Hand-over after the visit to a county roads department

They mow road banks, dykes and flood basins. Men with strimmers do the steep parts now, and two have fallen this year. They want a remote-controlled tracked slope mower, so that the operator stands on safe ground. We expect to sell 200 a year.

What it must do:
- Work on banks up to 45 degrees, up, down and across, in wet grass and dust, over humps and hidden stones.
- Cut in the 800 mm class, at heights set from the handset between 30 and 230 mm.
- Drive at 4 km/h or more.
- Mow for an hour without refilling or recharging.
- If the radio drops out or someone hits the stop, machine and cutters must come to a stand with no further action.
- Take a push of 1,000 N on its front.

What it must fit:
- Their trailer has a clear bed of 1.4 by 1.4 m and can take 330 kg.
- It has to pass under crash barriers and low branches: 800 mm high at most, at any cutting height.
- Their mechanics may not work on anything above 48 V nominal. They want to change cutters and other wearing parts themselves with ordinary spanners.

Money: the build cost should stay under 8,000 euro, bought parts included. Management allows 15,000 euro for special tooling over the whole machine.

Our side: we are a mid-sized builder of municipal machines. We have machining, presses, sheet and tube working, welding and a paint line. Regular suppliers do castings, forgings, plastic and rubber mouldings, heat treatment, plating, hydraulics, gears and electronics, and the trade catalogues cover engines and drives.

## Design

## What a 45 degree bank asks

I take 285.5 kg as the design mass, which leaves the trailer some margin. On the bank, 285.5 × 9.81 × sin 45° is 1,980 N, or 990 N per track. With 160 N for rolling in grass, each track pulls 1,150 N. On a ten-tooth sprocket with 60 mm pitch (radius 95.5 mm) that is 110 N·m.

Across the bank, the centres of the tracks stand 543 mm from the middle. The machine tips only if its centre of gravity lies higher than that, and with the deck down nothing stands above 537 mm. Up or down the bank it tips about an end wheel, 410 mm ahead of the model's origin or 442 mm behind it; its centre of gravity with the deck raised has to be worked out.

## Petrol for the blades, current for the tracks

An hour at about 10 kW rules out batteries alone: lead blocks hold 0.96 kWh in 24 kg, so the pack would weigh some 250 kg. Lithium is lighter, but would take too large a share of the cost aim. A 452 cc, 16 hp vertical-shaft engine does the work.

The engine's place decides the rest. If it stands on the frame and the deck moves 200 mm, a blade belt with 231 mm between centres runs up to 23 degrees out of line, and it jumps off. So the engine rides on the deck, where the belts never change. The tracks then need power that can follow a moving engine. Hydraulics would do it, with a pump, hoses and a cooler. A generator and cables cost less and bend more easily.

The system is 48 V, the mechanics' limit: four 12 V, 20 Ah blocks, a 2.5 kW generator, and one 1.8 kW brushless gearmotor per side. At 42:1, 3.4 N·m from the motor gives 134 N·m at 94 % efficiency, against 110 needed; the peak is 186. Motor speed of 5,000 rpm gives 119 rpm and 4.3 km/h. A ratio of 36:1 would give 5.0 km/h but only 115 N·m, and at the mass that the parts add up to a climb asks 114.

The sprocket overhangs the gearbox's outer bearing by 39 mm, with 41.5 mm between bearings, so 1,150 N of pull loads that bearing with 2.2 kN. A 6006 carries about 8 kN static, which leaves room for the track's own tension. The side plate behind it is 4.76 mm S355.

## Two small blades instead of one

One 800 mm blade on a 1:1 drive at 3,600 rpm has a tip speed of 151 m/s. Slowing it to half takes a 280 mm pulley and leaves a heavy blade to brake. Two blades of 402 mm run at 76 m/s. Their axes are 388 mm apart across the machine and 131 mm staggered, so the circles miss each other by 7.5 mm and need no timing. The swaths overlap by 14 mm.

One B belt drives both spindles from an electric clutch. A sprung idler on the slack run sets its tension: spring and idler have equal 135 mm arms, so the 330 N of the spring reaches the belt. The engine is rated at 27 N·m. The generator takes about 7, which leaves 10 per blade.

## Lifting the deck straight

Plain swinging arms of 137 mm would carry the deck some 70 mm fore and aft, and the engine would hit the front rail or the tank. I hang the deck from the arms on drop links and guide it by two slotted towers on bronze shoes. It then rises on a line 5 degrees off vertical, and the fan housing passes behind the front rail with about 10 mm to spare. Slots in the links let the deck ride up 35 mm over a hump, though less near the top of the lift, where the guide slots end.

Two actuators would need synchronising and cost more. One 6 kN actuator turns a front cross shaft, and a tie rod on each side works a rear bell crank. At the top the actuator acts 25 mm from the shaft while the load acts at 130 mm, so it lifts 6,000 × 25 / 130 = 1,150 N. The deck with engine is estimated at 86 kg, or 844 N. The screw is self-locking, so the height holds without current.

On the bank the deck pushes sideways with 86 × 9.81 × sin 45° = 597 N. A plate between the tank brackets and a tube under the deck roof take this.

The 7 L tank stays on the frame. Its sump keeps the outlet under fuel on a slope until about 2 L are left.

## Steel that needs no dies

A pressed deck or cast frame would use up the tooling money on its own. At 200 a year I use:

- **Frame:** 30 mm square tube bent to two hoops in S235, with laser-cut side plates and sawn cross tubes, all welded. Bush seats are reamed after welding, because heat moves them.
- **Deck:** a 3.04 mm laser-cut roof, folded down to a ledge on each side for the linkage, and two rolled skirts, in S235.
- **Levers and arms:** flat laser-cut S355, mostly 7.94 mm, so they need no bending.
- **Hood and electrical box:** DC01 of 1.52 and 1.9 mm, with straight folds only.
- **Wheels, spindles, housings and pulleys:** turned C45, zinc plated. Bearing seats stay free of paint.
- **Sprockets and blades:** 450 HB wear plate, laser-cut; 42CrMo4, hardened and ground.

The running gear has no springs, which saves cost. Eight 140 mm wheels run in folded beams, and threaded adjusters draw the end wheels to tension the tracks.

Engine, clutch, generator, gearmotors, actuator, rubber tracks, tank, belts, bearings and radio are bought.

## Stopping when nobody acts

Everything that moves needs current to keep moving. The track brakes are applied by springs. The clutch brakes the blades when its coil is dead. The stop button drops the main contactor and the relays; a lost radio signal drops the relays, with the same result. After a press of the stop button, only turning the key to reset brings them back.

## Leads to a moving engine

Controls and batteries sit in a ventilated box across the rear. Motor, generator and engine looms leave its front wall in 16 mm conduit through glands. Those to the deck, and the fuel hose, hang in loops with slack for the whole lift.

## Putting it together and servicing it

The welded frame gets its wheels and gearmotors first. The lift shaft with its actuator goes in through the bay from above. The drop links already hang from the arms. The deck is built complete on the bench and raised from below, then it is pinned to the links and the guide shoes go in. Tank, box, tracks, bumper and hood follow.

The blade belt is changed in place with the hood, front guard and rear hatch off. Each blade hangs on two M8 bolts. Each spindle is changed whole, with its housing and bearings. The housing's flange lies under the roof, on four M8 bolts that screw into a ring welded on top. With the blade belt off and the pulley's bolt out, the spindle comes down out of its pulley.

The generator belt sits above the clutch, which must come down 65 mm to free it: 52 to leave the shaft and 13 to let the belt through. Over a closed roof it would have only 23 mm, and the engine would have to be hoisted off. So the roof has a 154 mm hole under the 147 mm clutch pulley, closed from below by a hatch on six M6 bolts. With the blade belt off, the blades turn aside by hand, and hatch and crank bolt come out from below. The lowered pulley stays 29 mm above the cutting plane, and the blades' wings reach up 12. The clutch's lead has 50 mm of slack above the cover for this.

## Check against the brief

- **45 degrees:** missed so far, for want of grip. Grip must reach tan 45° = 1.0, and a machine that slides can run someone down, so the tracks need steel studs and a pull test on wet grass. The studs' number, length and hold in the rubber have to be worked out, and the bumper's ends stand only about 5 mm off the lugs. Studs scar turf, so the roads department has to agree to them. The drive has the torque for a straight climb: at the 299 kg that the parts add up to it asks 114 N·m, and 3.4 × 42 × 0.94 = 134. Turning on the bank uses the peak. The engine's oil supply at that tilt is to be tested. Such engines are commonly allowed less, so the maker must release this one for 45 degrees, or another is needed.
- **Wet grass, dust, humps and stones:** to be tested; a stone's blow on the bolted blades and their spindles has to be worked out.
- **800 mm class:** met. The cut is 388 + 402 = 790 mm, 1.3 % under the figure that names the class. Wider blades would meet the lift linkage. If the machine crabs more than about 7.5 degrees one way, the overlap is gone and a strip stays standing; how far it crabs on the bank is to be tested.
- **Height of cut:** met, 20 to 260 mm.
- **Speed:** to be tested. It is 4.3 km/h, only 7 % over the need, and it sinks with the battery voltage. Up a full bank at 299 kg the 4.3 takes 2 × 114 N·m × 12.5 rad/s = 2.85 kW at the sprockets, or 3.6 kW from the cables if 80 % arrives. The generator's 2.5 kW is enough for 3 km/h; above that, climbs draw on the batteries. If it falls short, the motors need more speed at 48 V.
- **An hour's mowing:** to be tested. At full load I estimate 4.5 L/h, or 1.5 hours, but about 1.1 across a 45 degree bank with the right side low. The batteries must last the hour too, climbs included; at the 1.1 kW that a full climb lacks their 0.96 kWh doesn't, so the share of climbing has to be worked out.
- **Stop and radio loss:** provided for in the circuit; stopping times to be tested.
- **Bumper:** met. 1,000 N in the middle of the 904 mm between stays gives 226 N·m and about 255 N/mm², in S355.
- **Trailer:** size met, 1,210 long and 1,234 wide. The parts add up to an estimated 299 kg, 13 over my design mass but under 330; to be weighed with studs and fuel.
- **Height:** met, 537 mm with the deck down and 685 at the highest cut.
- **48 V nominal:** met, 4 × 12 V in series.
- **Spanner service:** met for the blades, sprockets and tracks, and for the wheels, which are changed whole with their bearings. Missed for both belts, and for the spindles, which need the blade belt off: the clutch can come down its 65 mm through the roof, but the rear hatch has two M5 screws for a screwdriver, which must become hexagon bolts.
- **Cost and tooling:** not costed; both sums, against 8,000 and 15,000 euro, have to be done before release. The single actuator, unsprung tracks, cable drive and die-free steelwork serve them.

If the deck jams at one rear corner in mid-lift, the actuator's 234 N·m can all reach one tie lever, as nothing in the circuit limits its force. An 18 mm neck right up to the boss would see 430 N/mm² there, and it would bend. So the levers widen from the middle of their length to the boss. That leaves 2,600 N × 44 mm on the 18 mm neck, or about 270 N/mm², in S355. A stalled actuator may push harder than its rated 6 kN, so the maker has to name that force, or the circuit needs a limit.

## Next steps

The model that follows does not have the studs or the rear hatch's hexagon bolts yet.

1. Grip: work out the studs, test their pull and get the roads department's word on the turf. This holds up release.
2. Other tests and sums: finish those still open above. Release waits for them.

design.py (build123d, millimetres) builds the pieces and their assembly, and ends with product, the parts list, where each made piece names the folder of its shop programs. Its other words: bodies: what moves as one, the first standing still; joins: how the copies of a body hold; joints: a tree, each at 0 in the pose drawn; stops: copies that meet at the end of a range; loops: pins that close a linkage; couples: gears, screws, belts and cables; rolls: how it runs on the floor; springs: their two ends; cables: drawn only; order: each copy with the way it comes from, and how far; show: about six seconds of the product at work; along: threaded on before the wire is fixed; bends: pressed aside as the other moves; yearly: how many are made in a year; spec: the ratings, loads, sizes and flows of such a product; drives: what moves each axis; tools: tool points with their payload. Part 1 of 5:

FILE: design.py
"""Radio-controlled tracked slope mower of the 800 mm class. The nose points to -y; the machine's right side is -x."""
from functools import cache
from math import acos, asin, atan2, cos, degrees, dist, hypot, pi, radians, sin, tan

from build123d import *


SIDES = RIGHT, LEFT = -1, 1

# Steel gauges
T_PANEL, T_BOX, T_SHEET, T_PLATE, T_LINK, T_ARM, T_IDLER, T_SPROCKET = 1.52, 1.9, 3.04, 4.76, 6.35, 7.94, 9.53, 15.88
LEAD_IN, SLIP = 0.5, 0.02
CLINCH = {4: (5.4, 7.9, 2), 5: (6.4, 8.7, 2), 6: (8.7, 11, 4)}  # self-clinching nuts: hole, body, height
RIVET_NUT = (9, 12, 10, 0.5)  # M6: hole, length, head, head height

# Tube sections: width, height, wall, corner radius
HOOP_TUBE, TOP_TUBE, CROSS_TUBE = (30, 30, 2, 3), (40, 30, 2, 3), (40, 40, 3, 4)
LOWER_TUBE, SIDE_TUBE = (20, 40, 3, 4), (20, 30, 2, 3)
BUMPER_TUBE, STAY_BAR = (20, 25, 2, 3), (25, 25, 2)

# Frame
BAY = 437  # half the width between the side plates
WALL = BAY + T_PLATE
HOOP = HOOP_TUBE[0]
HOOP_X = BAY + HOOP / 2
NOSE_Y, TAIL_Y, TOP_Z, SILL_Z = -499, 560, 537, 209
BROW_Y, SHOULDER_Y, HOOD_SLOPE, TAIL_SLOPE = -164, 338, 26, 16
HOOP_RADII = (90, 90, 90, 60)  # the rear corner is as tight as the tube bears
HOOP_OUTSIDE = [
    (NOSE_Y, SILL_Z), (NOSE_Y, TOP_Z - (BROW_Y - NOSE_Y) * tan(radians(HOOD_SLOPE))), (BROW_Y, TOP_Z),
    (SHOULDER_Y, TOP_Z), (TAIL_Y, TOP_Z - (TAIL_Y - SHOULDER_Y) * tan(radians(TAIL_SLOPE))), (TAIL_Y, SILL_Z)]
TOP_RAIL_Y, TOP_RAIL_Z = (-159, 313), (TOP_Z - 20, TOP_Z - 15)  # the engine rises behind the front rail, and has room to pitch with the deck
KEEL_Z, KEEL_Y = 116, (-412, 400)  # underside and ends of the lower frame
CROSS_Y = (KEEL_Y[0] + CROSS_TUBE[0] / 2, KEEL_Y[1] - CROSS_TUBE[0] / 2)
CROSS_Z = KEEL_Z + CROSS_TUBE[1] / 2
RAIL_X = BAY - SIDE_TUBE[0]
SIDE_RAIL_Y = (-176, 190)
STUB_Y, STUB_Z, STUB_PLAY = (-255, -20, 285), (84, 128), 0.6
PLATE_HEEL = [(KEEL_Y[1], KEEL_Z), (470, 218, 20), (TAIL_Y - HOOP, 232)]
WINDOWS = [
    ([(408, 470), (350, 474), (322, 400), (365, 366), (408, 392)], 10),
    ([(280, 490), (192, 490), (192, 462), (232, 396), (280, 408)], 14),
    ([(-60, 484), (-60, 438), (195, 349), (214, 378), (120, 484)], 16),
    ([(-66, 372), (-66, 288), (182, 288), (182, 320)], 14),
    ([(-172, 290), (-172, 410), (-215, 462), (-425, 358), (-455, 315), (-432, 288)], 8)]
TIE_Y, TIE_Z, TIE_HOLE = (-385, -99), (190, 244), 6

# Bumper
SOCKET_Z = SILL_Z - HOOP / 2
SOCKET_BOLT_Y = (-427, -452)
BUMPER_Y, BUMPER_X, BUMPER_HORN, BUMPER_ANGLE, BUMPER_RADIUS = -561, 545, 105, 66, 115
STAY_Y, BUMPER_Z = (BUMPER_Y + BUMPER_TUBE[0] / 2, KEEL_Y[0] - 2), SILL_Z - HOOP_TUBE[2] - STAY_BAR[1] / 2
BUMPER_PLUG = (3, 12)  # head, shank
REAR_GUARD_Y, REAR_GUARD_Z, REAR_GUARD_RADIUS = (460, 629), 238, 90  # it stands further back than stop button, key and antenna

# Hood
HOOD_HALF, HOOD_TOP, HOOD_RUN, HOOD_LIP = BAY - 2, (-193, 517), 300, 16
HOOD_FACE_Y, HOOD_CHEEK_Z, HOOD_FOOT = -488, 340, 18
HOOD_SCREW_X, HOOD_SCREW_RUNS = 426, (38, 253)
TAB = (26, 24)
SLOT_TOP, SLOT_WIDTH, SLOT_PITCH, SLOT_LEAN, SLOT_REACH, SLOT_INNER, SLOT_WEB = 184, 14, 25, 0.8, 255, 71, 13
GRILLE_SLOTS, GRILLE_PITCH, GRILLE_Z, GRILLE_SLOT, GRILLE_LEAN = 33, 13.5, 276, (92, 6), 76
LAMP_X, LAMP_Z, LAMP_BODY, LAMP_SCREWS = 328, 272, 66, 92

# Running gear
TRACK_X, TRACK_WIDTH, TRACK_PITCH, TRACK_LINKS, TRACK_PHASE = 543, 148, 60, 38, 23
CARCASS, LUG_HEIGHT, LUG_HEEL, HORN_HEIGHT, HORN_X, TRACK_HOLE = 13, 12, 6, 15, 26, (32, 22)
LUG = [(2, 13), (11, 13), (16, 22), (16, 31), (10, 35), (5, 47), (7, 55), (13, 65), (13, 70), (1, 70), (-4, 56), (-15, 55), (-15, 44), (-4, 42), (4, 27)]
WHEEL_D, WHEEL_WIDTH, DISH_D, DISH, WHEEL_LIP_D, WHEEL_SEAT = 140, 40, 118, 2.5, 42, 5
AXLE_Z = LUG_HEIGHT + CARCASS + WHEEL_D / 2
WHEEL_Y = (-410, -148, 110, 442)
WHEEL_BEARING, WHEEL_GROOVE, WHEEL_PRESS = (20, 28.6, 47, 14), (49.5, 1.85), 0.02  # 6204, DIN 472, seat N7
BEAM_WIDTH, BEAM_Z, BEAM_WEB_Y, BEAM_NOSE, TAKE_UP = 80, (68, 143), (-392, 450), 38, 12
BEAM_IN, BEAM_OUT, AXLE_LENGTH = TRACK_X - BEAM_WIDTH / 2, TRACK_X + BEAM_WIDTH / 2, BEAM_WIDTH - 2 * T_SHEET
COLLAR_D, COLLAR = 26, (AXLE_LENGTH - WHEEL_WIDTH) / 2 + WHEEL_SEAT
SPACER_LENGTH, AXLE_THREAD = AXLE_LENGTH - COLLAR - 2 * WHEEL_BEARING[3], 23
EYE_STAND, EYE_WIDTH, EYE_LENGTH, LUG_REACH = 18, 12, 130, 80
SPROCKET_AT, MOTOR_AT = (270, 247), (290, 310)
TEETH, TOOTH_HEIGHT, TOOTH_BASE, TOOTH_TIP = 10, 13, 26, 12
PITCH_R = TEETH * TRACK_PITCH / (2 * pi)
HUB_D, HUB_FLANGE, HUB_SPIGOT, HUB_LENGTH, HUB_BOLT_R = 84, 14, 45, 35, 33
HUB_X = TRACK_X - T_SPROCKET / 2 - HUB_FLANGE
SHAFT_D, KEY, KEY_DEPTH, KEYWAY_TO = 25, (8, 7), 4, 15.8  # DIN 6885
MOTOR_D, MOTOR_LENGTH, CAP_LENGTH, MOTOR_HOLE = 114, 124, 28, 122
GEAR_OFFSET = dist(SPROCKET_AT, MOTOR_AT)
GEAR_TURN = degrees(atan2(MOTOR_AT[1] - SPROCKET_AT[1], MOTOR_AT[0] - SPROCKET_AT[0]))
GEAR_CASE, GEAR_NOSE, GEAR_BOLT_R, GEAR_BOLT_ANGLES = 22, HUB_X - WALL - 3, 70, (114, 156, 204, 246)
GEAR_ROOM, GEAR_R, PINION_R, GEAR_PLAY = (3, 15), 54, 12, 0.2  # a spur stage
SUN_R, PLANET_R, PLANET_Z, PLANET_PIN, CARRIER_R = 6, 22, (32, 50), 12, 42  # and a planetary stage
ANNULUS_R = SUN_R + 2 * PLANET_R
SPUR_RATIO, PLANET_RATIO = GEAR_R / PINION_R, 1 + ANNULUS_R / SUN_R
CARRIER_BEARING, GEAR_BEARING, GEAR_BEARING_Z, GEAR_SEAL = (40.1, 62, 12), (30.1, 55, 13), 56, (30, 55, 7)  # 6908 and 6006
MOTOR_BORE, MOTOR_BEARING, MOTOR_SHAFT_D, MOTOR_FLAT, MOTOR_BOLT_R, MOTOR_BOLT_SEAT = MOTOR_D - 6, (15.1, 32, 9), 15, 6.5, 49, 16  # 6002
STATOR_Z, MAGNET_R, HALL_Z, BRAKE_DISC = (-92, -20), 30, -97, (-108, -104)

# Deck: heights count from the cutting plane
CUT, CUT_RANGE, OVERRUN, GUIDE_LEAN = 25, (20, 260), 2, 5
TRAVEL = CUT_RANGE[0] - OVERRUN, CUT_RANGE[1] + OVERRUN  # the guide slots end past the limit switches
ROTORS = {RIGHT: (-197, -132), LEFT: (191, -1)}  # the swaths overlap by 14 and together are 790 wide
ROTOR_GAP = dist(*ROTORS.values())
STAGGER = degrees(atan2(ROTORS[LEFT][1] - ROTORS[RIGHT][1], ROTORS[LEFT][0] - ROTORS[RIGHT][0]))
ROTOR_MID = tuple(sum(c) / 2 for c in zip(*ROTORS.values()))
BLADE_R, BLADE_HALF, EDGE_Y, EDGE_FROM, EDGE_ANGLE, EDGE_LAND = 201, 22, 31, 100, 30, 0.4
WING_FROM, WING_Y, WING_RADIUS, WING_ANGLE, WING_FLAT, WING_NOTCH = 120, 12, 12, 20, 20, 12
SKIRT_R, SKIRT_DROP, ROOF, LEDGE, STEP_ROOM = 206, 12, 68, 28, 24  # the roof steps down to a ledge under the linkage on each side
DECK_TOP, LEDGE_TOP = ROOF + T_SHEET, LEDGE + T_SHEET
DECK_FRONT, LEDGE_Y, DECK_BACK = -350, (-312, 136), 207.6  # at the back, the left tower stands against the skirt
RIB_HEIGHT, FLAP_X, FLAP_WIDTH, FLAP_SCREWS, FLAP_PITCH, FLAP_TONGUES = 20, -11, 350, 3, 135, 4  # the outlet at the rear
ENGINE_AT, ENGINE_BOLT_R, ENGINE_TURN = (0, -12), 127, 45
GENERATOR_AT, GENERATOR_BOLTS, GENERATOR_SLIDE = (-234, ENGINE_AT[1]), (100, 116), 40  # it slides 20 in to take its belt and 20 out to tighten it
POST_D, POST_HEIGHT, POST_THREAD = 22, 105, 16
POSTS = [(-300, -103), (-300, 92), (-45, 92), (235, 92), (314, -103)]  # all outside the belts' loops
COVER_X, COVER_Y, COVER_DROP, COVER_RELIEF = (-320, 334), (-122, 112), POST_HEIGHT - 8, 4
COVER_Z = DECK_TOP + POST_HEIGHT
MOUNT = COVER_Z + T_SHEET
GUARD_FRONT, GUARD_HEIGHT, GUARD_POST_D, GUARD_POSTS = -346, 68, 16, [(-270, -245), (30, -328), (320, -170)]
GUARD_Z = DECK_TOP + GUARD_HEIGHT
HATCH, HATCH_GAP, HATCH_SCREWS, HATCH_X, HATCH_Z = (234, 78), (180, 64), 210, 80, COVER_Z - 55
ROOF_HATCH = 194, 154, 87  # under the clutch: diameter, opening, radius of the bolt circle
SPINDLE_BEARING, HOUSING_PRESS, JOURNAL_PRESS = (25, 33.6, 52, 15), 0.02, 0.015  # 6205, seat M7, journal m5
SEAT_Z, BEARING_SPAN, SPACER = 17.5, 56, (33, 25.5)
SEATS = SEAT_Z, SEAT_Z + BEARING_SPAN
BEARINGS_TOP = SEATS[1] + SPINDLE_BEARING[3]
HOUSING_Z, HOUSING_D, HOUSING_FLANGE, HOUSING_BORE, HOUSING_BOLT_R = (SEAT_Z - LEAD_IN, BEARINGS_TOP + LEAD_IN), 66, (104, 8), 46, 43
SPINDLE_FLANGE, SPINDLE_PILOT, SPINDLE_SHOULDER, BLADE_BOLTS = (62, 9), 14, 32, 44
# ISO 4183 grooves: width at the rim, depth, and the belt's height
SECTION_B, SECTION_SPA, GROOVE_ANGLE = (16.2, 17.5, 11), (12.7, 14, 10), 34
PULLEY_D, PULLEY_RIM, PULLEY_HOLE_R, PULLEY_HOLE_D, BELT_Z = 147, 23, 38, 24, 106  # datum diameter 140
PULLEY_FOOT, PULLEY_TOP = BELT_Z - PULLEY_RIM / 2, BELT_Z + PULLEY_RIM / 2
SPINDLE_TOP, SPINDLE_KEY_Z, SPINDLE_KEY, SPINDLE_THREAD = PULLEY_TOP - 1, BELT_Z - 1, 18, 20
CRANK_D, CRANK_KEY, CRANK_KEY_LENGTH, CRANK_KEY_DEPTH, CRANK_KEYWAY_TO = 25.4, 6.35, 63.5, 3.6, 15.6  # SAE J609, 1 inch shaft, 3 5/32 inches long
CRANK_SHOULDER, CRANK_END = MOUNT - 9, MOUNT - 80.2
CHARGE_PULLEY_D, GENERATOR_PULLEY_D, CHARGE_RIM = 115.5, 95.5, 19  # datum diameters 110 and 90
CHARGE_BELT_Z, CLUTCH_TOP, CLUTCH_FOOT = CRANK_SHOULDER - CHARGE_RIM / 2, CRANK_SHOULDER - CHARGE_RIM, CRANK_END - 1
STOP_PIN, CLUTCH_STOP_R, CLUTCH_LEAD_AT, GROMMET = (12, 32), 88, (-235, 84), (5.4, 12, 14, 2)  # grommet: bore, hole, rim, rim's height
VEE_IDLER_AT, VEE_IDLER_D, BOSS_D = (248, -270), 132, 50
IDLER_PIVOT, IDLER_ARM, IDLER_D, IDLER_SWING, IDLER_STOP_R = (-50, -165), 135, 140, (-12, 9), 55  # the sprung idler bears on the belt's back, on the slack run
SPRING, SPRING_FREE, SPRING_FITTED = (3.5, 28, 30), 150, 230  # wire, diameter, turns; 3.5 N/mm and 330 N as fitted

# Deck lift: x is given for the left side; the right side's linkage stands further in, beside the actuator
PIVOT_Y, PIVOT_Z, INSET = (-360, 82), 266, {RIGHT: 36, LEFT: 0}
ARM, ARM_TIP, ARM_BOSS, LEVER, LEVER_TIP, LEVER_NECK, LEVER_PHASE, PUSH_LEVER, PUSH_PHASE = 137, 13, 21, 90, 11, 18, 88, 39, 86
DROP, FLOAT, HANGER_BEHIND, HANGER_Z, BAR_END = 80, 35, 82, 52, 16  # drop links, whose slots let the deck ride over a hump, and hanger bars
LINK_PIN, FORK_PIN, PIVOT_PIN, PIN_PLAY, LINK_WASHER = 12, 10, 16, 0.25, 2.5
BAR_X = 384
STEP_X = {s: BAR_X - INSET[s] - STEP_ROOM for s in SIDES}
REAR_LINK_X, FRONT_LINK_X = BAR_X + T_ARM + LINK_WASHER, BAR_X - LINK_WASHER - T_LINK
CRANK_X = REAR_LINK_X + T_LINK + LINK_WASHER
ROD_X = CRANK_X + T_ARM / 2
BUSH_D, BUSH_PRESS, BUSH_FLANGE, SHORT_BUSH, LONG_BUSH = 22, 0.04, (28, 3), 12, 29  # ISO 4379 and ISO 2795; lengths under the flange
LIFT_SHAFT_D, END_PLAY = 28, 0.6
LIFT_SHAFT_HALF = WALL - SHORT_BUSH - END_PLAY
PIN_HEAD, PIN_SEAT_X, PIN_CROSS_HOLE, SHAFT_PIN_X, SHAFT_PIN_DEPTH = (22, 5), WALL + BUSH_FLANGE[1] + END_PLAY, 4, 414, 36
FORK, FORK_SLOT, FORK_LENGTH, FORK_ROD_FROM = 20, 40, 60, 43  # DIN 71752 G10 x 40
TIE_ROD, TIE_ROD_D, TIE_ROD_END, TIE_ROD_THREAD = PIVOT_Y[1] - PIVOT_Y[0] - 2 * FORK_ROD_FROM, 14, 35, 32
ANCHOR, ACTUATOR_X, ACTUATOR_GEARS, ACTUATOR_TUBE, ACTUATOR_MOTOR = (-158, 311), RAIL_X - T_LINK / 2, (28, 60), 154, 46
ACTUATOR_ROD, ACTUATOR_EYE, ACTUATOR_BOLTS, TAIL_WIDTH = 14, 16, 29, 24
PUSH_GAP = ACTUATOR_EYE + 1
GUIDE_AT, SHOE_D, SHOE_FLANGE, SHOE_PLAY = (249, 280), 20, (36, 5), 0.5
SHOE_LENGTH, SHOE_BORE = SHOE_FLANGE[1] + T_IDLER + END_PLAY, 10.5  # the idler arm turns on the same piece, and stays free on the thickest plate
BOSS_HEIGHT = SHOE_FLANGE[1] + T_IDLER
IDLER_SEAT = DECK_TOP + BOSS_HEIGHT
TOWER = [(120, DECK_TOP), (DECK_BACK, DECK_TOP), (DECK_BACK, -SKIRT_DROP), (270, -SKIRT_DROP, 10), (270, 286, 14), (192, 286, 10), (186, 125, 20), (120, 95, 6)]
DECK_BRACE_MITRE, DECK_BRACE_VENT = 45, (4, 40)  # a tube under the roof carries the towers on a bank; its vent hole and how far along

# Fuel tank, on brackets of the frame so that the deck can rise past it
TANK_AT, TANK_SEAM, TANK_BOLTS, TANK_BOLT_Y, PAD = (0, 254, 390), (340, 222), 178, (207, 283), 8
TANK_CAP_AT, TANK_GAUGE_AT, GAUGE_WINDOW, TANK_UP, TANK_DOWN = (-15, -9), (-92, 5), (10, 32, 1.5), 55, 53
SUMP_Y, SUMP_MOUTH, SUMP_FLOOR, SUMP_DOWN, FUEL_TAP = 36, (220, 86), (70, 50), 112, 34  # the sump keeps the outlet under fuel on a bank
TANK_OUTLET = (56, SUMP_Y, 7 - SUMP_DOWN)
BRACKET_X, BRACKET_FLANGE, BRACKET_Y, BRACKET_WAIST, BRACKET_TOP = 198, 33, (183, 307), (233, 345), TANK_AT[2] - 1 - PAD
BRACE = (385, 162), (250, 255)
END_WASHER = (11.5, 40, 4)
# Each tower runs with 1.9 of play at either face; a shim washer more or less takes up what the welding leaves
GUIDE_SHIM, GUIDE_WASHER = 2, (11, 34, 3)
GUIDE_FACE = BRACKET_X + GUIDE_SHIM + GUIDE_WASHER[2]
TOWER_X = GUIDE_FACE + (SHOE_LENGTH - SHOE_FLANGE[1] - T_LINK) / 2

# Debris curtains
CURTAIN, CURTAIN_HEAD, CURTAIN_SCREWS, CURTAIN_PITCH, CURTAIN_FLAPS = (810, 118, 4), 14, 5, 190, 9

# Round-edged flat bars: width, thickness, edge radius
T_STRIP, BAR_EDGE, STRIP_HOLE = 3, 1, 6.6
CURTAIN_BAR, FLAP_BAR, RIB_BAR = (25, T_STRIP, BAR_EDGE), (RIB_HEIGHT, T_STRIP, BAR_EDGE), (RIB_HEIGHT, T_LINK, BAR_EDGE)

BOX_Y, BOX_Z, LID_RIDGE_Y, LID_EAVE_Z, LID_LIP, LID_HALF = (413, 580), (255, 495), 547, 440, 25, BAY - 0.5
BOX_HALF, FLOOR_Z = BAY - T_PANEL - T_BOX, BOX_Z[0] + T_BOX
LID_PLAY, LID_SEAL, SHIM = 1, (8, 3), ((420, 260), (526, 424))  # 4.8 mm foam, squeezed by 37 %
BOX_BOLTS = [(435, 274), (505, 274)]
DRAINS = [(s * (BOX_HALF - 9), y) for s in SIDES for y in (425, 570)]
FAN_AT, FAN, FAN_HOLES, FAN_BORE = (478, 376), (80, 25), 71.5, 76  # 80 mm axial fan
VENT_GRILLE = 4  # the fan blows outward, and draws its air in through a filter in the left wall
LID_FRONT_SCREW, LID_REAR_SCREWS = (0, 480), [(-330, 426), (330, 426)]
# Cable glands in the front wall: x, z, thread
GLANDS = {"actuator": (-398, 458, 20), "left motor": (370, 455, 25), "right motor": (-350, 440, 25), "starter": (-257, 385, 20), "generator": (-300, 385, 25),
          "right lamp": (-385, 400, 12), "left lamp": (412, 440, 12), "engine": (-214, 385, 25)}
GLAND_BORES, GLAND_WORDS, GLAND_THREAD = {25: 16.4, 20: 12.4, 12: 5.4}, {25: "Loom", 20: "Large", 12: "Small"}, 8
BATTERY, BATTERY_Y, POLES, POLE = (181, 77, 167), sum(BOX_Y) / 2, (75, -24), (14, 12, 8)  # 12 V 20 Ah block
FOAM = (BOX_Y[1] - BOX_Y[0]) / 2 - T_BOX - BATTERY[1]  # 6.4 mm foam, squeezed by 28 %
BATTERY_PAD, STRAP_PAD_LEG, POLE_THREAD = (340, 100), 60, 7
FUSE, FUSE_REACH, FUSE_BAR = (20, 20, 14), 24, 2
STRAP_WIDTH, STRAP_FOOT, STRAP_SCREW_X = 50, 25, 201
CLINCH_HOLE = CLINCH[5][0]
PANEL_Z, PANEL_X, PANEL_HOLE = 385, {"Stop button": 385, "Key switch": 320, "Voltmeter": 260, "Antenna": -205}, 22.3  # 22 mm panel units
# Floor units: centre, length and width over the feet, height
UNITS = {"Motor controller": ((-318, 497), (184, 150), 55), "Charge regulator": ((368, 457), (96, 70), 42), "Converter": ((368, 540), (96, 60), 32),
         "Breaker": ((265, 442), (80, 44), 48), "Contactor": ((265, 496), (80, 44), 58), "Starter solenoid": ((265, 550), (80, 44), 52)}
EQUALISER_AT, EQUALISER = (335, 385), ((80, 50), 24)  # on the front wall
STUD, CONTROLLER_PLUGS, PLUG = (8, 12), {"right motor": (-69, 53), "left motor": (-49, 53), "minus": (-29, 53), "plus": (-9, 53), "signal": (62, 53)}, (17, 22, 10)
FOOT, FOOT_HOLE_IN = 3, 6
BOARD, BOARD_AT, BOARD_HOLES, STANDOFF = (160, 100, 1.6), (-318, 475), (150, 90), 8
BOARD_Z = FLOOR_Z + UNITS["Motor controller"][2] + STANDOFF
BOARD_PLUGS = {"supply": (-73, 8), "stop": (-73, 22), "reset": (-55, 44), "actuator": (-36, -43.5), "clutch": (-10, -42), "solenoid": (10, -42), "right lamp": (21.5, -42),
               "left lamp": (31.5, -42), "contactor": (45, -42), "ignition": (61, -42), "fan": (-38, 44), "receiver": (54, 43)}
RECEIVER, RECEIVER_AT = (47, 27, 15), (-292, 550)
HANDSET_AT = (-124, 484)


# Geometry helpers
def polar(r, angle, centre=(0, 0)):
    return centre[0] + r * cos(radians(angle)), centre[1] + r * sin(radians(angle))


def heading(a, b):
    return degrees(atan2(b[1] - a[1], b[0] - a[0]))


def corners(points):
    """How far a polyline turns to the left at each of its inner points."""
    return [(heading(b, c) - heading(a, b) + 180) % 360 - 180 for a, b, c in zip(points, points[1:], points[2:])]


def beside(points, gap):
    """The polyline that runs gap to the left of this one."""
    headings = [heading(a, b) for a, b in zip(points, points[1:])]
    turns = [0, *corners(points), 0]
    return [polar(gap / cos(radians(turn / 2)), h + turn / 2 + 90, p) for p, h, turn in zip(points, [headings[0], *headings], turns)]


def rounded(points, radius=0):
    """A polygon with round corners; a third number on a point is its own radius."""
    with BuildSketch() as outline:
        Polygon(*[p[:2] for p in points], align=None)
        for x, y, *own in points:
            if r := own[0] if own else radius:
                fillet(outline.vertices().sort_by_distance((x, y, 0))[0], r)
    return outline.sketch


def folded(points, t, radius):
    """The section of a folded sheet whose metal lies to the left of the points."""
    turns = [0, *corners(points), 0]
    near = [(*p, 0 if not turn else radius + t * (turn > 0)) for p, turn in zip(points, turns)]
    far = [(*p, 0 if not turn else radius + t * (turn < 0)) for p, turn in zip(beside(points, t), turns)]
    return rounded(near + far[::-1])


def tube_section(w, h, wall, r):
    with BuildSketch() as section:
        RectangleRounded(w, h, r)
        RectangleRounded(w - 2 * wall, h - 2 * wall, r - wall, mode=Mode.SUBTRACT)
    return section.sketch


def half_section(profile):
    """Points (radius, z) as a sketch to revolve about z."""
    return Plane.XZ * rounded(profile)


def spans(wheels):
    """The straight runs of a belt that goes anticlockwise round wheels (centre, radius); a negative radius is a back-side idler."""
    runs = []
    for (a, ra), (b, rb) in zip(wheels, wheels[1:] + wheels[:1]):
        way = heading(a, b) + degrees(asin((ra - rb) / dist(a, b)))
        runs.append((polar(ra, way - 90, a), polar(rb, way - 90, b), way))
    return runs


def belt_line(wheels, grow=0):
    wheels = [(centre, r + grow) for centre, r in wheels]
    runs = spans(wheels)
    with BuildLine() as line:
        for (start, end, way), (after, _, next_way), (centre, r) in zip(runs, runs[1:] + runs[:1], wheels[1:] + wheels[:1]):
            turn = (next_way - way) % 360 - 360 * (r < 0)
            Line(start, end)
            ThreePointArc(end, polar(r, way + turn / 2 - 90, centre), after)
    return line.wire()


def lever_outline(length, boss, tip, turn=0):
    """A lever that tapers from its boss to its tip."""
    return Face(belt_line([((0, 0), boss), (polar(length, turn), tip)]))


# Places
def flank(side, x, t, y=0, z=0, turn=0):
    """A plate drawn in (y, z), lying from x to x + t out from the middle."""
    return Plane.YZ.offset(x if side == LEFT else -x - t).location * Location((y, z), turn)


def axial(side, x, y, z, way=1, turn=0):
    """A round piece on a cross axis; its z points outward, or inward with way = -1."""
    return Plane((side * x, y, z), x_dir=(0, *polar(1, turn)), z_dir=(side * way, 0, 0)).location


def lengthwise(x, y, z, way=1):
    """A piece whose z points to the rear, or forward with way = -1."""
    return Plane((x, y, z), x_dir=(1, 0, 0), z_dir=(0, way, 0)).location


def on_deck(at, height, turn=0, way=1):
    return Plane((*at, CUT + height), x_dir=(*polar(1, turn), 0), z_dir=(0, 0, way)).location


def on_hood(x, run, above=0):
    """A place on the hood's slope, run down from its top edge."""
    return Pos(x, *HOOD_TOP) * Rot(HOOD_SLOPE, 0, 0) * Pos(0, -run, above)


def linkage(cut):
    """Deck travel, angles of arm, drop link and actuator, and the actuator's length at a cut height."""
    lug = (HANGER_BEHIND + (cut - CUT) * tan(radians(GUIDE_LEAN)), cut + HANGER_Z - PIVOT_Z)
    reach = hypot(*lug)
    arm = heading((0, 0), lug) + degrees(acos((ARM**2 + reach**2 - DROP**2) / (2 * ARM * reach)))
    eye = polar(PUSH_LEVER, arm + PUSH_PHASE, (PIVOT_Y[0], PIVOT_Z))
    return (cut - CUT) / cos(radians(GUIDE_LEAN)), arm, heading(polar(ARM, arm), lug), heading(ANCHOR, eye) % 360, dist(ANCHOR, eye)


_, ARM_TURN, LINK_TURN, ACTUATOR_TURN, ACTUATOR_LENGTH = linkage(CUT)
LOWEST, HIGHEST = map(linkage, TRAVEL)
LEVER_TURN, PUSH_TURN = ARM_TURN + LEVER_PHASE, ARM_TURN + PUSH_PHASE
ARM_TIPS = [polar(ARM, ARM_TURN, (y, PIVOT_Z)) for y in PIVOT_Y]
LEVER_TIPS = [polar(LEVER, LEVER_TURN, (y, PIVOT_Z)) for y in PIVOT_Y]
HANGERS = [(y + HANGER_BEHIND, CUT + HANGER_Z) for y in PIVOT_Y]
PUSH_EYE = polar(PUSH_LEVER, PUSH_TURN, (PIVOT_Y[0], PIVOT_Z))
HOOP_LINE = beside(HOOP_OUTSIDE, -HOOP / 2)
BUMPER_LINE = [polar(BUMPER_HORN, 180 - BUMPER_ANGLE, (-BUMPER_X, BUMPER_Y)), (-BUMPER_X, BUMPER_Y), (BUMPER_X, BUMPER_Y), polar(BUMPER_HORN, BUMPER_ANGLE, (BUMPER_X, BUMPER_Y))]
REAR_GUARD_LINE = [(s * (BAY - BUMPER_TUBE[0] / 2), y) for s in SIDES for y in REAR_GUARD_Y[::-s]]
TRACK_WHEELS = [(SPROCKET_AT, PITCH_R), *[((y, AXLE_Z), (WHEEL_D + CARCASS) / 2) for y in (WHEEL_Y[0], WHEEL_Y[-1])]]
TOOTH_TURN = spans(TRACK_WHEELS)[0][2] - 90 + degrees((TRACK_PHASE - TRACK_PITCH / 2) / PITCH_R)
GEAR_BOLTS = [polar(GEAR_BOLT_R, GEAR_TURN + a, SPROCKET_AT) for a in GEAR_BOLT_ANGLES]
FAN_SCREWS = [(FAN_AT[0] + a * FAN_HOLES / 2, FAN_AT[1] + b * FAN_HOLES / 2) for a in SIDES for b in SIDES]
ENGINE_BOLTS = [polar(ENGINE_BOLT_R, ENGINE_TURN + 90 * k, ENGINE_AT) for k in range(4)]
ROOF_HATCH_BOLTS = [polar(ROOF_HATCH[2], 60 * k, ENGINE_AT) for k in range(6)]
GENERATOR_SCREWS = [(GENERATOR_AT[0] + a * GENERATOR_BOLTS[0] / 2, GENERATOR_AT[1] + b * GENERATOR_BOLTS[1] / 2) for a in SIDES for b in SIDES]
CLUTCH_STOP = polar(CLUTCH_STOP_R, 90, ENGINE_AT)
IDLER_AT, IDLER_TAIL, IDLER_STOP = (polar(r, angle, IDLER_PIVOT) for r, angle in ((IDLER_ARM, 0), (IDLER_ARM, -90), (IDLER_STOP_R, -90)))
SPRING_POST = polar(SPRING_FITTED - 8, 180, IDLER_TAIL)
OUTLET_X = TOWER_X + (T_LINK - T_SHEET) / 2
RIB_X = (-OUTLET_X, ROTORS[LEFT][0] - ((SKIRT_R + T_SHEET) ** 2 - (DECK_BACK - T_LINK - ROTORS[LEFT][1]) ** 2) ** 0.5)
DECK_BRACE_END = polar((SKIRT_R**2 - (SIDE_TUBE[1] / 2 / cos(radians(DECK_BRACE_MITRE))) ** 2) ** 0.5, DECK_BRACE_MITRE, ROTORS[LEFT])
DECK_BRACE_LENGTH = OUTLET_X + DECK_BRACE_END[0]
FLAP_Z, FLAP_SCREW_X = ROOF - RIB_HEIGHT / 2, [FLAP_X + (k - (FLAP_SCREWS - 1) / 2) * FLAP_PITCH for k in range(FLAP_SCREWS)]
HOUSING_BOLTS = [polar(HOUSING_BOLT_R, 45 + 90 * k) for k in range(4)]
PULLEY_HOLES = [polar(PULLEY_HOLE_R, 60 * k) for k in range(6)]
HUB_BOLTS = [polar(HUB_BOLT_R, 45 + 90 * k) for k in range(4)]
CURTAIN_X = [(k - (CURTAIN_SCREWS - 1) / 2) * CURTAIN_PITCH for k in range(CURTAIN_SCREWS)]
UNIT_SCREWS = [(x + s * (size[0] / 2 - FOOT_HOLE_IN), y) for (x, y), size, _ in UNITS.values() for s in SIDES]
EQUALISER_SCREWS = [(EQUALISER_AT[0] + s * (EQUALISER[0][0] / 2 - FOOT_HOLE_IN), EQUALISER_AT[1]) for s in SIDES]
PLANETS = [polar(SUN_R + PLANET_R, 120 * k) for k in range(3)]
MOTOR_BOLTS = [polar(MOTOR_BOLT_R, 120 * k) for k in range(3)]
BOARD_SCREWS = [(a * BOARD_HOLES[0] / 2, b * BOARD_HOLES[1] / 2) for a in (-1, 0, 1) for b in SIDES]
STRAP_SCREWS = [(s * STRAP_SCREW_X, BATTERY_Y + k * STRAP_WIDTH / 4) for s in SIDES for k in SIDES]
BELOW = (Align.CENTER, Align.CENTER, Align.MAX)
ABOVE = (Align.CENTER, Align.CENTER, Align.MIN)


# Frame
def sawn_tube(section, length):
    """A length of tube along z, from z = 0."""
    with BuildPart() as tube:
        extrude(tube_section(*section), length)
    return tube.part


def make_hoop():
    with BuildPart() as hoop:
        with BuildLine() as path:
            FilletPolyline(*HOOP_LINE, radius=HOOP_RADII)
        sweep(Plane((*HOOP_LINE[0], 0), x_dir=(1, 0, 0), z_dir=(0, 1, 0)) * tube_section(*HOOP_TUBE), path.wire())
    return hoop.part


def make_side_plate():
    inside = beside(HOOP_OUTSIDE, -HOOP)
    arch = [(*p, r - HOOP / 2) for p, r in zip(inside[1:-1], HOOP_RADII)]
    with BuildPart() as plate:
        extrude(rounded([(KEEL_Y[0], KEEL_Z), *PLATE_HEEL, *arch[::-1], inside[0], (KEEL_Y[0], SILL_Z)]), T_PLATE)
        for points, radius in WINDOWS:
            extrude(rounded(points, radius), T_PLATE, mode=Mode.SUBTRACT)
        for places, d in (([MOTOR_AT], MOTOR_HOLE), ([FAN_AT], FAN_BORE), (FAN_SCREWS, 4.5), (GEAR_BOLTS + BOX_BOLTS, 9), ([ANCHOR], FORK_PIN + PIN_PLAY),
                          ([(y, PIVOT_Z) for y in PIVOT_Y], BUSH_D), ([(y, z) for y in TIE_Y for z in TIE_Z], TIE_HOLE)):
            with Locations(*places):
                Hole(d / 2)
    return plate.part


def make_top_rail():
    return sawn_tube(TOP_TUBE, 2 * BAY)


def make_nose_rail():
    return sawn_tube(HOOP_TUBE, 2 * BAY)


def make_lower_rail():
    return sawn_tube(LOWER_TUBE, KEEL_Y[1] - KEEL_Y[0])


def make_beam_stub():
    """It stands on the side plate over the lower rail, passes through the beam's inner cheek and butts on the outer one."""
    (low, high), top, cheek, end = STUB_Z, KEEL_Z + LOWER_TUBE[1], BEAM_IN - WALL, BEAM_OUT - T_SHEET - WALL
    with BuildPart() as stub:
        extrude(rounded([(0, KEEL_Z), (cheek - 40, low, 20), (end, low), (end, high), (cheek - 8, high, 10), (20, top, 20), (0, top)]), T_ARM)
    return stub.part


def make_cross_member():
    """One wall takes rivet nuts for a curtain."""
    with BuildPart() as member:
        extrude(tube_section(*CROSS_TUBE), 2 * RAIL_X)
        with Locations(*[Pos(CROSS_TUBE[0] / 2, 0, RAIL_X + x) * Rot(0, 90, 0) for x in CURTAIN_X]):
            Cylinder(RIVET_NUT[0] / 2, 2 * CROSS_TUBE[2], align=BELOW, mode=Mode.SUBTRACT)
    return member.part


def make_side_rail():
    with BuildPart() as rail:
        extrude(tube_section(*SIDE_TUBE), SIDE_RAIL_Y[1] - SIDE_RAIL_Y[0])
        with Locations(Pos(0, 0, PIVOT_Y[1] - SIDE_RAIL_Y[0]) * Rot(0, 90, 0)):
            Hole(BUSH_D / 2)
    return rail.part


def make_bumper_socket():
    with BuildPart() as socket:
        extrude(tube_section(*HOOP_TUBE), KEEL_Y[0] - NOSE_Y)
        with Locations(*[Pos(0, 0, y - NOSE_Y) * Rot(90, 0, 0) for y in SOCKET_BOLT_Y]):
            Hole(4.5)
    return socket.part


def make_bumper_stay():
    """Two bolts draw it up against the top of its socket."""
    with BuildPart() as stay:
        with BuildSketch():
            RectangleRounded(*STAY_BAR)
        extrude(amount=STAY_Y[1] - STAY_Y[0])
        with Locations(*[Pos(0, 0, y - STAY_Y[0]) * Rot(90, 0, 0) for y in SOCKET_BOLT_Y]):
            Hole(4)
    return stay.part


def bent_tube(line, radius):
    way = heading(*line[:2])
    with BuildPart() as tube:
        with BuildLine() as path:
            FilletPolyline(*line, radius=radius)
        sweep(Plane((*line[0], 0), x_dir=(*polar(1, way + 90), 0), z_dir=(*polar(1, way), 0)) * tube_section(*BUMPER_TUBE), path.wire())
    return tube.part


def make_bumper():
    return bent_tube(BUMPER_LINE, BUMPER_RADIUS)


def make_rear_guard():
    return bent_tube(REAR_GUARD_LINE, REAR_GUARD_RADIUS)


def make_bumper_plug():
    """Its head stands on z = 0; the ribs are drawn squeezed."""
    width, height, wall, r = BUMPER_TUBE
    with BuildPart() as plug:
        with BuildSketch():
            RectangleRounded(width, height, r)
        extrude(amount=BUMPER_PLUG[0], taper=12)
        with BuildSketch():
            RectangleRounded(width - 2 * wall + SLIP, height - 2 * wall + SLIP, r - wall)
        extrude(amount=-BUMPER_PLUG[1])
    return plug.part


def make_hood_tab():
    root = BAY - HOOD_SCREW_X
    with BuildPart() as tab:
        extrude(rounded([(root, -TAB[1] / 2), (root, TAB[1] / 2), (root - TAB[0], TAB[1] / 2, 5), (root - TAB[0], -TAB[1] / 2, 5)]), T_LINK)
        Hole(3)
    return tab.part


def make_actuator_lug():
    foot = PIVOT_Z - 12 - ANCHOR[1]
    with BuildPart() as lug:
        extrude(rounded([(-12, foot, 3), (62, foot, 3), (62, foot + 22, 6), (10, 12, 11), (-12, 12, 11)]), T_LINK)
        Hole((FORK_PIN + PIN_PLAY) / 2)
    return lug.part


def make_left_tank_bracket():
    foot, knee = KEEL_Z + CROSS_TUBE[1], BRACKET_TOP - 2 * T_PLATE
    web = [(KEEL_Y[1] - 3, foot), (KEEL_Y[1] - 3, foot + 50, 20), (BRACKET_Y[1], knee - 45, 20), (BRACKET_Y[1], knee),
           (BRACKET_Y[0], knee), (BRACKET_Y[0], BRACKET_WAIST[1], 8), (*BRACKET_WAIST, 8), (BRACKET_WAIST[0], foot, 20)]
    with BuildPart() as bracket:
        extrude(rounded(web), -T_PLATE)
        section = folded([(0, knee - 10), (0, BRACKET_TOP), (-BRACKET_FLANGE, BRACKET_TOP)], T_PLATE, T_PLATE)
        extrude(Plane((BRACKET_Y[1], 0, 0), x_dir=(0, 0, 1), z_dir=(-1, 0, 0)) * section, BRACKET_Y[1] - BRACKET_Y[0])
        with Locations(GUIDE_AT):
            Hole(5.5)
        with Locations(*[Pos(y, BRACKET_TOP, TANK_BOLTS - BRACKET_X) * Rot(90, 0, 0) for y in TANK_BOLT_Y]):
            Cylinder(3.3, 3 * T_PLATE, mode=Mode.SUBTRACT)
    return bracket.part


def make_right_tank_bracket():
    with BuildPart() as bracket:
        add(make_left_tank_bracket())
        mirror(about=Plane.XY, mode=Mode.REPLACE)
    return bracket.part


def make_tank_brace():
    """Welded between the brackets, it takes the deck's side load on a bank."""
    with BuildPart() as brace:
        with BuildSketch():
            Rectangle(2 * (BRACKET_X - T_PLATE), dist(*BRACE), align=(Align.CENTER, Align.MIN))
        extrude(amount=T_SHEET)
    return brace.part


def make_hood():
    crease = polar(HOOD_RUN, 180 + HOOD_SLOPE, HOOD_TOP)
    skin = [polar(HOOD_LIP, HOOD_SLOPE - 90, HOOD_TOP), HOOD_TOP, crease, (HOOD_FACE_Y, HOOD_CHEEK_Z), (HOOD_FACE_Y, SILL_Z), (HOOD_FACE_Y + HOOD_FOOT, SILL_Z)]
    face = Plane((0, HOOD_FACE_Y, 0), x_dir=(1, 0, 0), z_dir=(0, -1, 0))
    with BuildPart() as hood:
        extrude(Plane.YZ * folded(skin, T_PANEL, T_PANEL), HOOD_HALF, both=True)
        with BuildSketch(Plane(on_hood(0, 0))):
            lean = SLOT_WIDTH * SLOT_LEAN
            for row in range(3):
                top, step = -SLOT_TOP - row * SLOT_PITCH, row * SLOT_PITCH * SLOT_LEAN
                low, outer, inner = top - SLOT_WIDTH, SLOT_REACH - step, SLOT_INNER - step
                ends = (inner, inner - lean) if row < 2 else (inner + lean, inner + 2 * lean)
                for s in SIDES:
                    Polygon((s * outer, top), (s * ends[0], top), (s * ends[1], low), (s * (outer - lean), low), align=None)
                if row < 2:
                    middle = inner - SLOT_WEB
                    Polygon((middle, top), (-middle, top), (lean - middle, low), (middle - lean, low), align=None)
            with Locations(*[(s * HOOD_SCREW_X, -run) for s in SIDES for run in HOOD_SCREW_RUNS]):
                Circle(3.3)
        extrude(amount=-T_PANEL, mode=Mode.SUBTRACT)
        with BuildSketch(face):
            with Locations((0, GRILLE_Z)), GridLocations(GRILLE_PITCH, 0, GRILLE_SLOTS, 1):
                SlotOverall(*GRILLE_SLOT, rotation=GRILLE_LEAN)
            with Locations(*[(s * LAMP_X, LAMP_Z) for s in SIDES]):
                Circle(LAMP_BODY / 2 + 0.5)
                with GridLocations(LAMP_SCREWS, 0, 2, 1):
                    Circle(2.25)
        extrude(amount=-T_PANEL, mode=Mode.SUBTRACT)
    return hood.part


def slit_rubber(width, height, head, tongues, screws, pitch, hole):
    """It hangs from a row of screws on the x axis."""
    t = CURTAIN[2]
    with BuildPart() as rubber:
        with BuildSketch():
            with Locations((0, head - height / 2)):
                RectangleRounded(width, height, 4)
            with Locations((0, head - height)), GridLocations(width / tongues, 0, tongues - 1, 1):
                SlotOverall(1.3 * height, t, rotation=90, mode=Mode.SUBTRACT)
        extrude(amount=t)
        with GridLocations(pitch, 0, screws, 1):
            Hole(hole / 2)
    return rubber.part


def clamp_strip(length, bar, screws, pitch):
    with BuildPart() as strip:
        with BuildSketch(Plane.YZ):
            RectangleRounded(*bar, align=(Align.CENTER, Align.MIN))
        extrude(amount=length / 2, both=True)
        with GridLocations(pitch, 0, screws, 1):
            Hole(STRIP_HOLE / 2)
    return strip.part


def make_curtain():
    return slit_rubber(*CURTAIN[:2], CURTAIN_HEAD, CURTAIN_FLAPS, CURTAIN_SCREWS, CURTAIN_PITCH, RIVET_NUT[2] + 0.5)


def make_curtain_strip():
    return clamp_strip(CURTAIN[0], CURTAIN_BAR, CURTAIN_SCREWS, CURTAIN_PITCH)


# Running gear
def make_left_track_beam():
    """An upturned channel; the wheels stand up through its web."""
    half, (low, top), (front, rear) = BEAM_WIDTH / 2, BEAM_Z, BEAM_WEB_Y
    knee, ends = top - 2 * T_SHEET, (WHEEL_Y[0] - BEAM_NOSE, WHEEL_Y[-1] + BEAM_NOSE)
    cheek = [(ends[0], low, 16), (ends[1], low, 16), (ends[1], AXLE_Z + 20, 12), (rear, knee - 8), (rear, top + 1), (front, top + 1), (front, knee - 8), (ends[0], AXLE_Z + 20, 12)]
    with BuildPart() as beam:
        extrude(Plane.XZ * folded([(half, low), (half, top), (-half, top), (-half, low)], T_SHEET, T_SHEET), TAIL_Y, both=True)
        extrude(Plane.YZ * rounded(cheek), BEAM_WIDTH, both=True, mode=Mode.INTERSECT)
        with BuildSketch(Plane.XY.offset(top)):
            with Locations(*[(0, y) for y in WHEEL_Y[1:-1]]):
                RectangleRounded(WHEEL_WIDTH + 4, 112, 5)
            with Locations(*[(0, y) for y in (WHEEL_Y[0], WHEEL_Y[-1])]):
                RectangleRounded(WHEEL_WIDTH + 4, 112 + 2 * TAKE_UP, 5)
            with Locations((0, SPROCKET_AT[0])):
                RectangleRounded(T_SPROCKET + 10, 84, 5)
        extrude(amount=-T_SHEET, mode=Mode.SUBTRACT)
        with BuildSketch(Plane.YZ):
            with Locations(*[(y, AXLE_Z) for y in WHEEL_Y[1:-1]]):
                Circle(5.25)
            with Locations(*[(y, AXLE_Z) for y in (WHEEL_Y[0], WHEEL_Y[-1])]):
                SlotCenterToCenter(2 * TAKE_UP, 10.5)
        extrude(amount=BEAM_WIDTH, both=True, mode=Mode.SUBTRACT)
        with BuildSketch(Plane.YZ):
            with Locations(*[(y, sum(STUB_Z) / 2) for y in STUB_Y]):
                Rectangle(T_ARM + STUB_PLAY, STUB_Z[1] - STUB_Z[0] + STUB_PLAY)
        extrude(amount=-BEAM_WIDTH, mode=Mode.SUBTRACT)
    return beam.part


def make_right_track_beam():
    with BuildPart() as beam:
        add(make_left_track_beam())
        mirror(about=Plane.YZ, mode=Mode.REPLACE)
    return beam.part


def make_adjuster_lug():
    with BuildPart() as lug:
        extrude(rounded([(-EYE_STAND, -15), (14, -15, 12), (14, 15, 12), (-EYE_STAND, 15)]), T_LINK)
        Hole(5.25)
    return lug.part


def seat_profile(bearing, press, groove, lip_d, bottom, seat, top):
    """A bore from the top down: lead-in, circlip groove, seat for two bearings, lip."""
    r, clip = (bearing[2] - press) / 2, seat + 2 * bearing[3]
    return [(r + LEAD_IN, top), (r, top - LEAD_IN), (r, clip + groove[1]), (groove[0] / 2, clip + groove[1]), (groove[0] / 2, clip), (r, clip), (r, seat), (lip_d / 2, seat), (lip_d / 2, bottom)]

def make_wheel():
    r, dish = WHEEL_D / 2, DISH_D / 2
    rim = [(dish - DISH, DISH), (dish, 0), (r - 2, 0), (r, 2), (r, WHEEL_WIDTH - 2), (r - 2, WHEEL_WIDTH), (dish, WHEEL_WIDTH), (dish - DISH, WHEEL_WIDTH - DISH)]
    with BuildPart() as wheel:
        revolve(half_section(rim + seat_profile(WHEEL_BEARING, WHEEL_PRESS, WHEEL_GROOVE, WHEEL_LIP_D, DISH, WHEEL_SEAT, WHEEL_WIDTH - DISH)))
    return wheel.part


def tapped_end(d, pitch, depth):
    """The cutter for a blind tapped hole that enters at z = 0 and runs toward -z."""
    core, drilled = (d - pitch) / 2, depth + 3 * pitch
    with BuildPart() as hole:
        revolve(half_section([(0, 0), (d / 2, 0), (d / 2, -depth), (core, -depth), (core, -drilled), (0, -drilled - 0.6 * core)]))
    return hole.part


def make_axle():
    """It stops 0.3 short of its spacer, so the bolts draw the beam's cheeks in and clamp the inner rings."""
    r, end = (WHEEL_BEARING[0] - SLIP) / 2, AXLE_LENGTH - 0.3
    with BuildPart() as axle:
        revolve(half_section([(0, 0), (COLLAR_D / 2 - LEAD_IN, 0), (COLLAR_D / 2, LEAD_IN), (COLLAR_D / 2, COLLAR), (r, COLLAR), (r, end - 1), (r - 1, end), (0, end)]))
        with Locations(Pos(0, 0, end), Rot(180, 0, 0)):
            add(tapped_end(10, 1.5, AXLE_THREAD), mode=Mode.SUBTRACT)
    return axle.part


def sleeve(d, bore, length):
    with BuildPart() as part:
        Cylinder(d / 2, length, align=ABOVE)
        Hole(bore / 2)
        chamfer(part.edges().filter_by(GeomType.CIRCLE), LEAD_IN)
    return part.part


def make_axle_spacer():
    return sleeve(COLLAR_D, 20.5, SPACER_LENGTH)


def make_sprocket():
    root = PITCH_R - CARCASS / 2
    with BuildPart() as sprocket:
        with BuildSketch():
            Circle(root)
            with PolarLocations(0, TEETH):
                add(rounded([(root - 3, -TOOTH_BASE / 2), (root + TOOTH_HEIGHT, -TOOTH_TIP / 2, 4), (root + TOOTH_HEIGHT, TOOTH_TIP / 2, 4), (root - 3, TOOTH_BASE / 2)]))
        extrude(amount=T_SPROCKET)
        Hole(HUB_SPIGOT / 2 + 0.15)
        with PolarLocations(64, TEETH // 2):
            Hole(13)
        with Locations(*HUB_BOLTS):
            Hole(4.5)
    return sprocket.part


def bore_profile(d, bottom, top):
    r = d / 2
    return [(r + LEAD_IN, top), (r, top - LEAD_IN), (r, bottom + LEAD_IN), (r + LEAD_IN, bottom)]


def keyway(width, to):
    with BuildSketch() as slot:
        Rectangle(to, width, align=(Align.MIN, Align.CENTER))
    return slot.sketch


def make_sprocket_hub():
    flange, spigot = HUB_D / 2, HUB_SPIGOT / 2
    outside = [(flange - 1, 0), (flange, 1), (flange, HUB_FLANGE - 1), (flange - 1, HUB_FLANGE), (spigot, HUB_FLANGE), (spigot, HUB_LENGTH - 1), (spigot - 1, HUB_LENGTH)]
    with BuildPart() as hub:
        revolve(half_section(outside + bore_profile(SHAFT_D, 0, HUB_LENGTH)))
        extrude(keyway(KEY[0], KEYWAY_TO), HUB_LENGTH, mode=Mode.SUBTRACT)
        with Locations(*HUB_BOLTS):
            Hole(4)
    return hub.part


def track_stations(shift):
    """A place on the cord line for each link: x along the track, z outward."""
    runs, legs = spans(TRACK_WHEELS), []
    for (start, end, way), (*_, next_way), (centre, r) in zip(runs, runs[1:] + runs[:1], TRACK_WHEELS[1:] + TRACK_WHEELS[:1]):
        legs += [(dist(start, end), start, way, 0), (r * radians((next_way - way) % 360), centre, way, r)]
    total = sum(leg[0] for leg in legs)
    for k in range(TRACK_LINKS):
        run = (shift + k * total / TRACK_LINKS) % total
        for length, at, way, r in legs:
            if run < length:
                way += degrees(run / r) if r else 0
                yield Plane((*(polar(r, way - 90, at) if r else polar(run, way, at)), 0), x_dir=(*polar(-1, way), 0), z_dir=(*polar(1, way - 90), 0)).location
                break
            run -= length


def make_track():
    """Rubber track 148 x 60 x 38 with steel cores and guide horns. A slit skin closes each sprocket hole until a tooth opens it."""
    half = CARCASS / 2
    holes = list(track_stations(TRACK_PHASE + TRACK_PITCH / 2))
    meshing = [dist(tuple(place.position)[:2], SPROCKET_AT) < PITCH_R + TOOTH_HEIGHT for place in holes]
    with BuildPart() as pocket:
        with Locations((0, 0, half - 4)):
            Box(*TRACK_HOLE, CARCASS, align=BELOW)
        with BuildSketch():
            for turn in (-32, 32):
                Rectangle(TRACK_HOLE[0] - 2, 3, turn)
        extrude(amount=CARCASS)
    with BuildPart() as link:
        for turn in (0, 180):
            foot = [(x - LUG_HEEL * (x < -10), y) for x, y in beside([LUG[-1], *LUG, LUG[0]], -3.5)[1:-1]]
            loft([Location((0, 0, half - 3), turn) * rounded(foot), Location((0, 0, half + LUG_HEIGHT), turn) * rounded(LUG)], ruled=True)
            loft([Rot(0, 0, turn) * Pos(0, HORN_X, z) * rounded([(-a, -b), (a, -b), (a, b), (-a, b)]) for z, a, b in ((2 - half, 13, 5), (-half - HORN_HEIGHT, 7, 3))], ruled=True)
        with Locations((0, 0, half - 0.5)):
            Box(TRACK_PITCH - TRACK_HOLE[0] - 6, TRACK_HOLE[1] - 4, 4, align=BELOW)
    with BuildPart() as track:
        extrude(Face(belt_line(TRACK_WHEELS, half), [belt_line(TRACK_WHEELS, -half)]), TRACK_WIDTH / 2, both=True)
        extrude(Face(belt_line(TRACK_WHEELS, CARCASS), [belt_line(TRACK_WHEELS, half - 2)]), TRACK_HOLE[1] / 2 + 1, both=True, mode=Mode.SUBTRACT)
        with Locations(*[place for place, opened in zip(holes, meshing) if opened]):
            Box(*TRACK_HOLE, 2 * CARCASS, mode=Mode.SUBTRACT)
        with Locations(*[place for place, opened in zip(holes, meshing) if not opened]):
            add(pocket.part, mode=Mode.SUBTRACT)
        with Locations(*track_stations(TRACK_PHASE)):
            add(link.solids())
    return track.part


# Gearbox: drawn about the output shaft, mounting face at z = 0, x toward the motor
def make_gear_case():
    """Its longest bore is the planets' ring gear."""
    web = GEAR_ROOM[1] + CARRIER_BEARING[2]
    flange = [(0, 0), (65, 0), (65, 9), (64, 9), (64, 11), (65, 11), (65, GEAR_CASE - 3, 2), (60, GEAR_CASE - 3), (59, GEAR_CASE, 1.5), (0, GEAR_CASE)]
    with BuildPart() as case:
        revolve(Pos(GEAR_OFFSET, 0) * half_section(flange), Axis((GEAR_OFFSET, 0, 0), (0, 0, 1)))
        with BuildSketch():
            Circle(62)
            with Locations(*[polar(GEAR_BOLT_R - 6, a) for a in GEAR_BOLT_ANGLES]):
                Circle(16)
        extrude(amount=GEAR_CASE - 2)
        revolve(half_section([(0, 0), (ANNULUS_R + 7, 0), (ANNULUS_R + 7, GEAR_BEARING_Z + 6, 4), (38, GEAR_BEARING_Z + 8), (34, GEAR_NOSE), (0, GEAR_NOSE)]))
        bores = ((GEAR_R + 1, *GEAR_ROOM), (CARRIER_BEARING[1] / 2, GEAR_ROOM[1], web), (ANNULUS_R, web, GEAR_BEARING_Z), (GEAR_BEARING[1] / 2, GEAR_BEARING_Z, GEAR_NOSE))
        for r, low, top in bores:
            with Locations((0, 0, low)):
                Cylinder(r, top - low, align=ABOVE, mode=Mode.SUBTRACT)
        with Locations((GEAR_OFFSET, 0)):
            Cylinder(PINION_R + 0.5, GEAR_ROOM[1], align=ABOVE, mode=Mode.SUBTRACT)
            with Locations(*MOTOR_BOLTS):
                Cylinder(2.5, 14, align=ABOVE, mode=Mode.SUBTRACT)
        with Locations(*[polar(GEAR_BOLT_R, a) for a in GEAR_BOLT_ANGLES]):
            Cylinder(4, 17, align=ABOVE, mode=Mode.SUBTRACT)
    return case.part


def make_gear_wheel():
    """The spur wheel and, in one piece with it, the sun; it runs in the carrier at both ends."""
    low, top, end = GEAR_ROOM[0] + GEAR_PLAY, GEAR_ROOM[1] - GEAR_PLAY, GEAR_BEARING_Z - 1
    with BuildPart() as wheel:
        revolve(half_section([(0, low), (GEAR_R, low), (GEAR_R, top), (SUN_R, top), (SUN_R, end), (0, end)]))
    return wheel.part


def make_planet():
    with BuildPart() as planet:
        with Locations((0, 0, PLANET_Z[0] + GEAR_PLAY)):
            Cylinder(PLANET_R - 0.05, PLANET_Z[1] - PLANET_Z[0] - 2 * GEAR_PLAY, align=ABOVE)
        Hole(PLANET_PIN / 2 + 0.02)
    return planet.part


def make_output_shaft():
    """With the planets' carrier, which has a bearing on each side."""
    shoulder, journal, hub = HUB_X - WALL, GEAR_SEAL[0] / 2, CARRIER_BEARING[0] / 2 - 0.05
    low, back, front = GEAR_ROOM[1], GEAR_ROOM[1] + CARRIER_BEARING[2] + GEAR_PLAY, GEAR_BEARING_Z - GEAR_PLAY
    end, r = shoulder + HUB_LENGTH - 1, SHAFT_D / 2
    with BuildPart() as shaft:
        revolve(half_section([(0, low), (hub, low), (hub, back), (CARRIER_R, back), (CARRIER_R, front), (journal, front), (journal, shoulder), (r, shoulder), (r, end - 1), (r - 1, end), (0, end)]))
        with Locations((0, 0, PLANET_Z[0])):
            Cylinder(ANNULUS_R, PLANET_Z[1] - PLANET_Z[0], align=ABOVE, mode=Mode.SUBTRACT)
            with Locations(*PLANETS):
                Cylinder(PLANET_PIN / 2, PLANET_Z[1] - PLANET_Z[0], align=ABOVE)
        Cylinder(SUN_R + 0.03, front, align=ABOVE, mode=Mode.SUBTRACT)
        with Locations(Pos(r - KEY_DEPTH, 0, shoulder + HUB_LENGTH / 2) * Rot(0, 90, 0)):
            add(make_key(*KEY, 28), mode=Mode.SUBTRACT)
        with Locations((0, 0, end)):
            add(tapped_end(10, 1.5, 23), mode=Mode.SUBTRACT)
    return shaft.part


def flatted_shaft(d):
    with BuildSketch() as section:
        Circle(d / 2)
        with Locations((MOTOR_FLAT, 0)):
            Rectangle(MOTOR_SHAFT_D, MOTOR_SHAFT_D, align=(Align.MIN, Align.CENTER), mode=Mode.SUBTRACT)
    return section.sketch


def make_pinion():
    """A light press on the motor's shaft; the flat carries the torque."""
    with BuildPart() as pinion:
        with Locations((0, 0, GEAR_ROOM[0] + GEAR_PLAY)):
            Cylinder(PINION_R, GEAR_ROOM[1] - GEAR_ROOM[0] - 2 * GEAR_PLAY, align=ABOVE)
        extrude(flatted_shaft(MOTOR_SHAFT_D - 0.02), GEAR_ROOM[1], mode=Mode.SUBTRACT)
    return pinion.part


def make_output_seal():
    """A lip seal, drawn unsqueezed."""
    lip, rim, height = GEAR_SEAL[0] / 2 - 0.4, GEAR_SEAL[1] / 2 + 0.3, GEAR_SEAL[2]
    with BuildPart() as seal:
        revolve(half_section([(lip, 1), (lip + 2, 1), (lip + 2, height - 2), (rim - 2, height - 2), (rim - 2, 0), (rim, 0), (rim, height), (lip, height)]))
    return seal.part


# Motor: its flange lies on the gearbox at z = 0
def motor_ring(bore, low, top):
    """A ring that fills the can, with room for the through bolts."""
    with BuildPart() as ring:
        with Locations((0, 0, low)):
            Cylinder(MOTOR_BORE / 2, top - low, align=ABOVE)
        Hole(bore / 2)
        with Locations(*MOTOR_BOLTS):
            Hole(2.75)
    return ring.part


def make_motor_can():
    with BuildPart() as can:
        Cylinder(MOTOR_D / 2, MOTOR_LENGTH, align=BELOW)
        Cylinder(MOTOR_D / 2 + 2.5, 10, align=BELOW)
        Hole(MOTOR_BORE / 2)
        add(motor_ring(MOTOR_BEARING[1], -MOTOR_BEARING[2], 0))
    return can.part
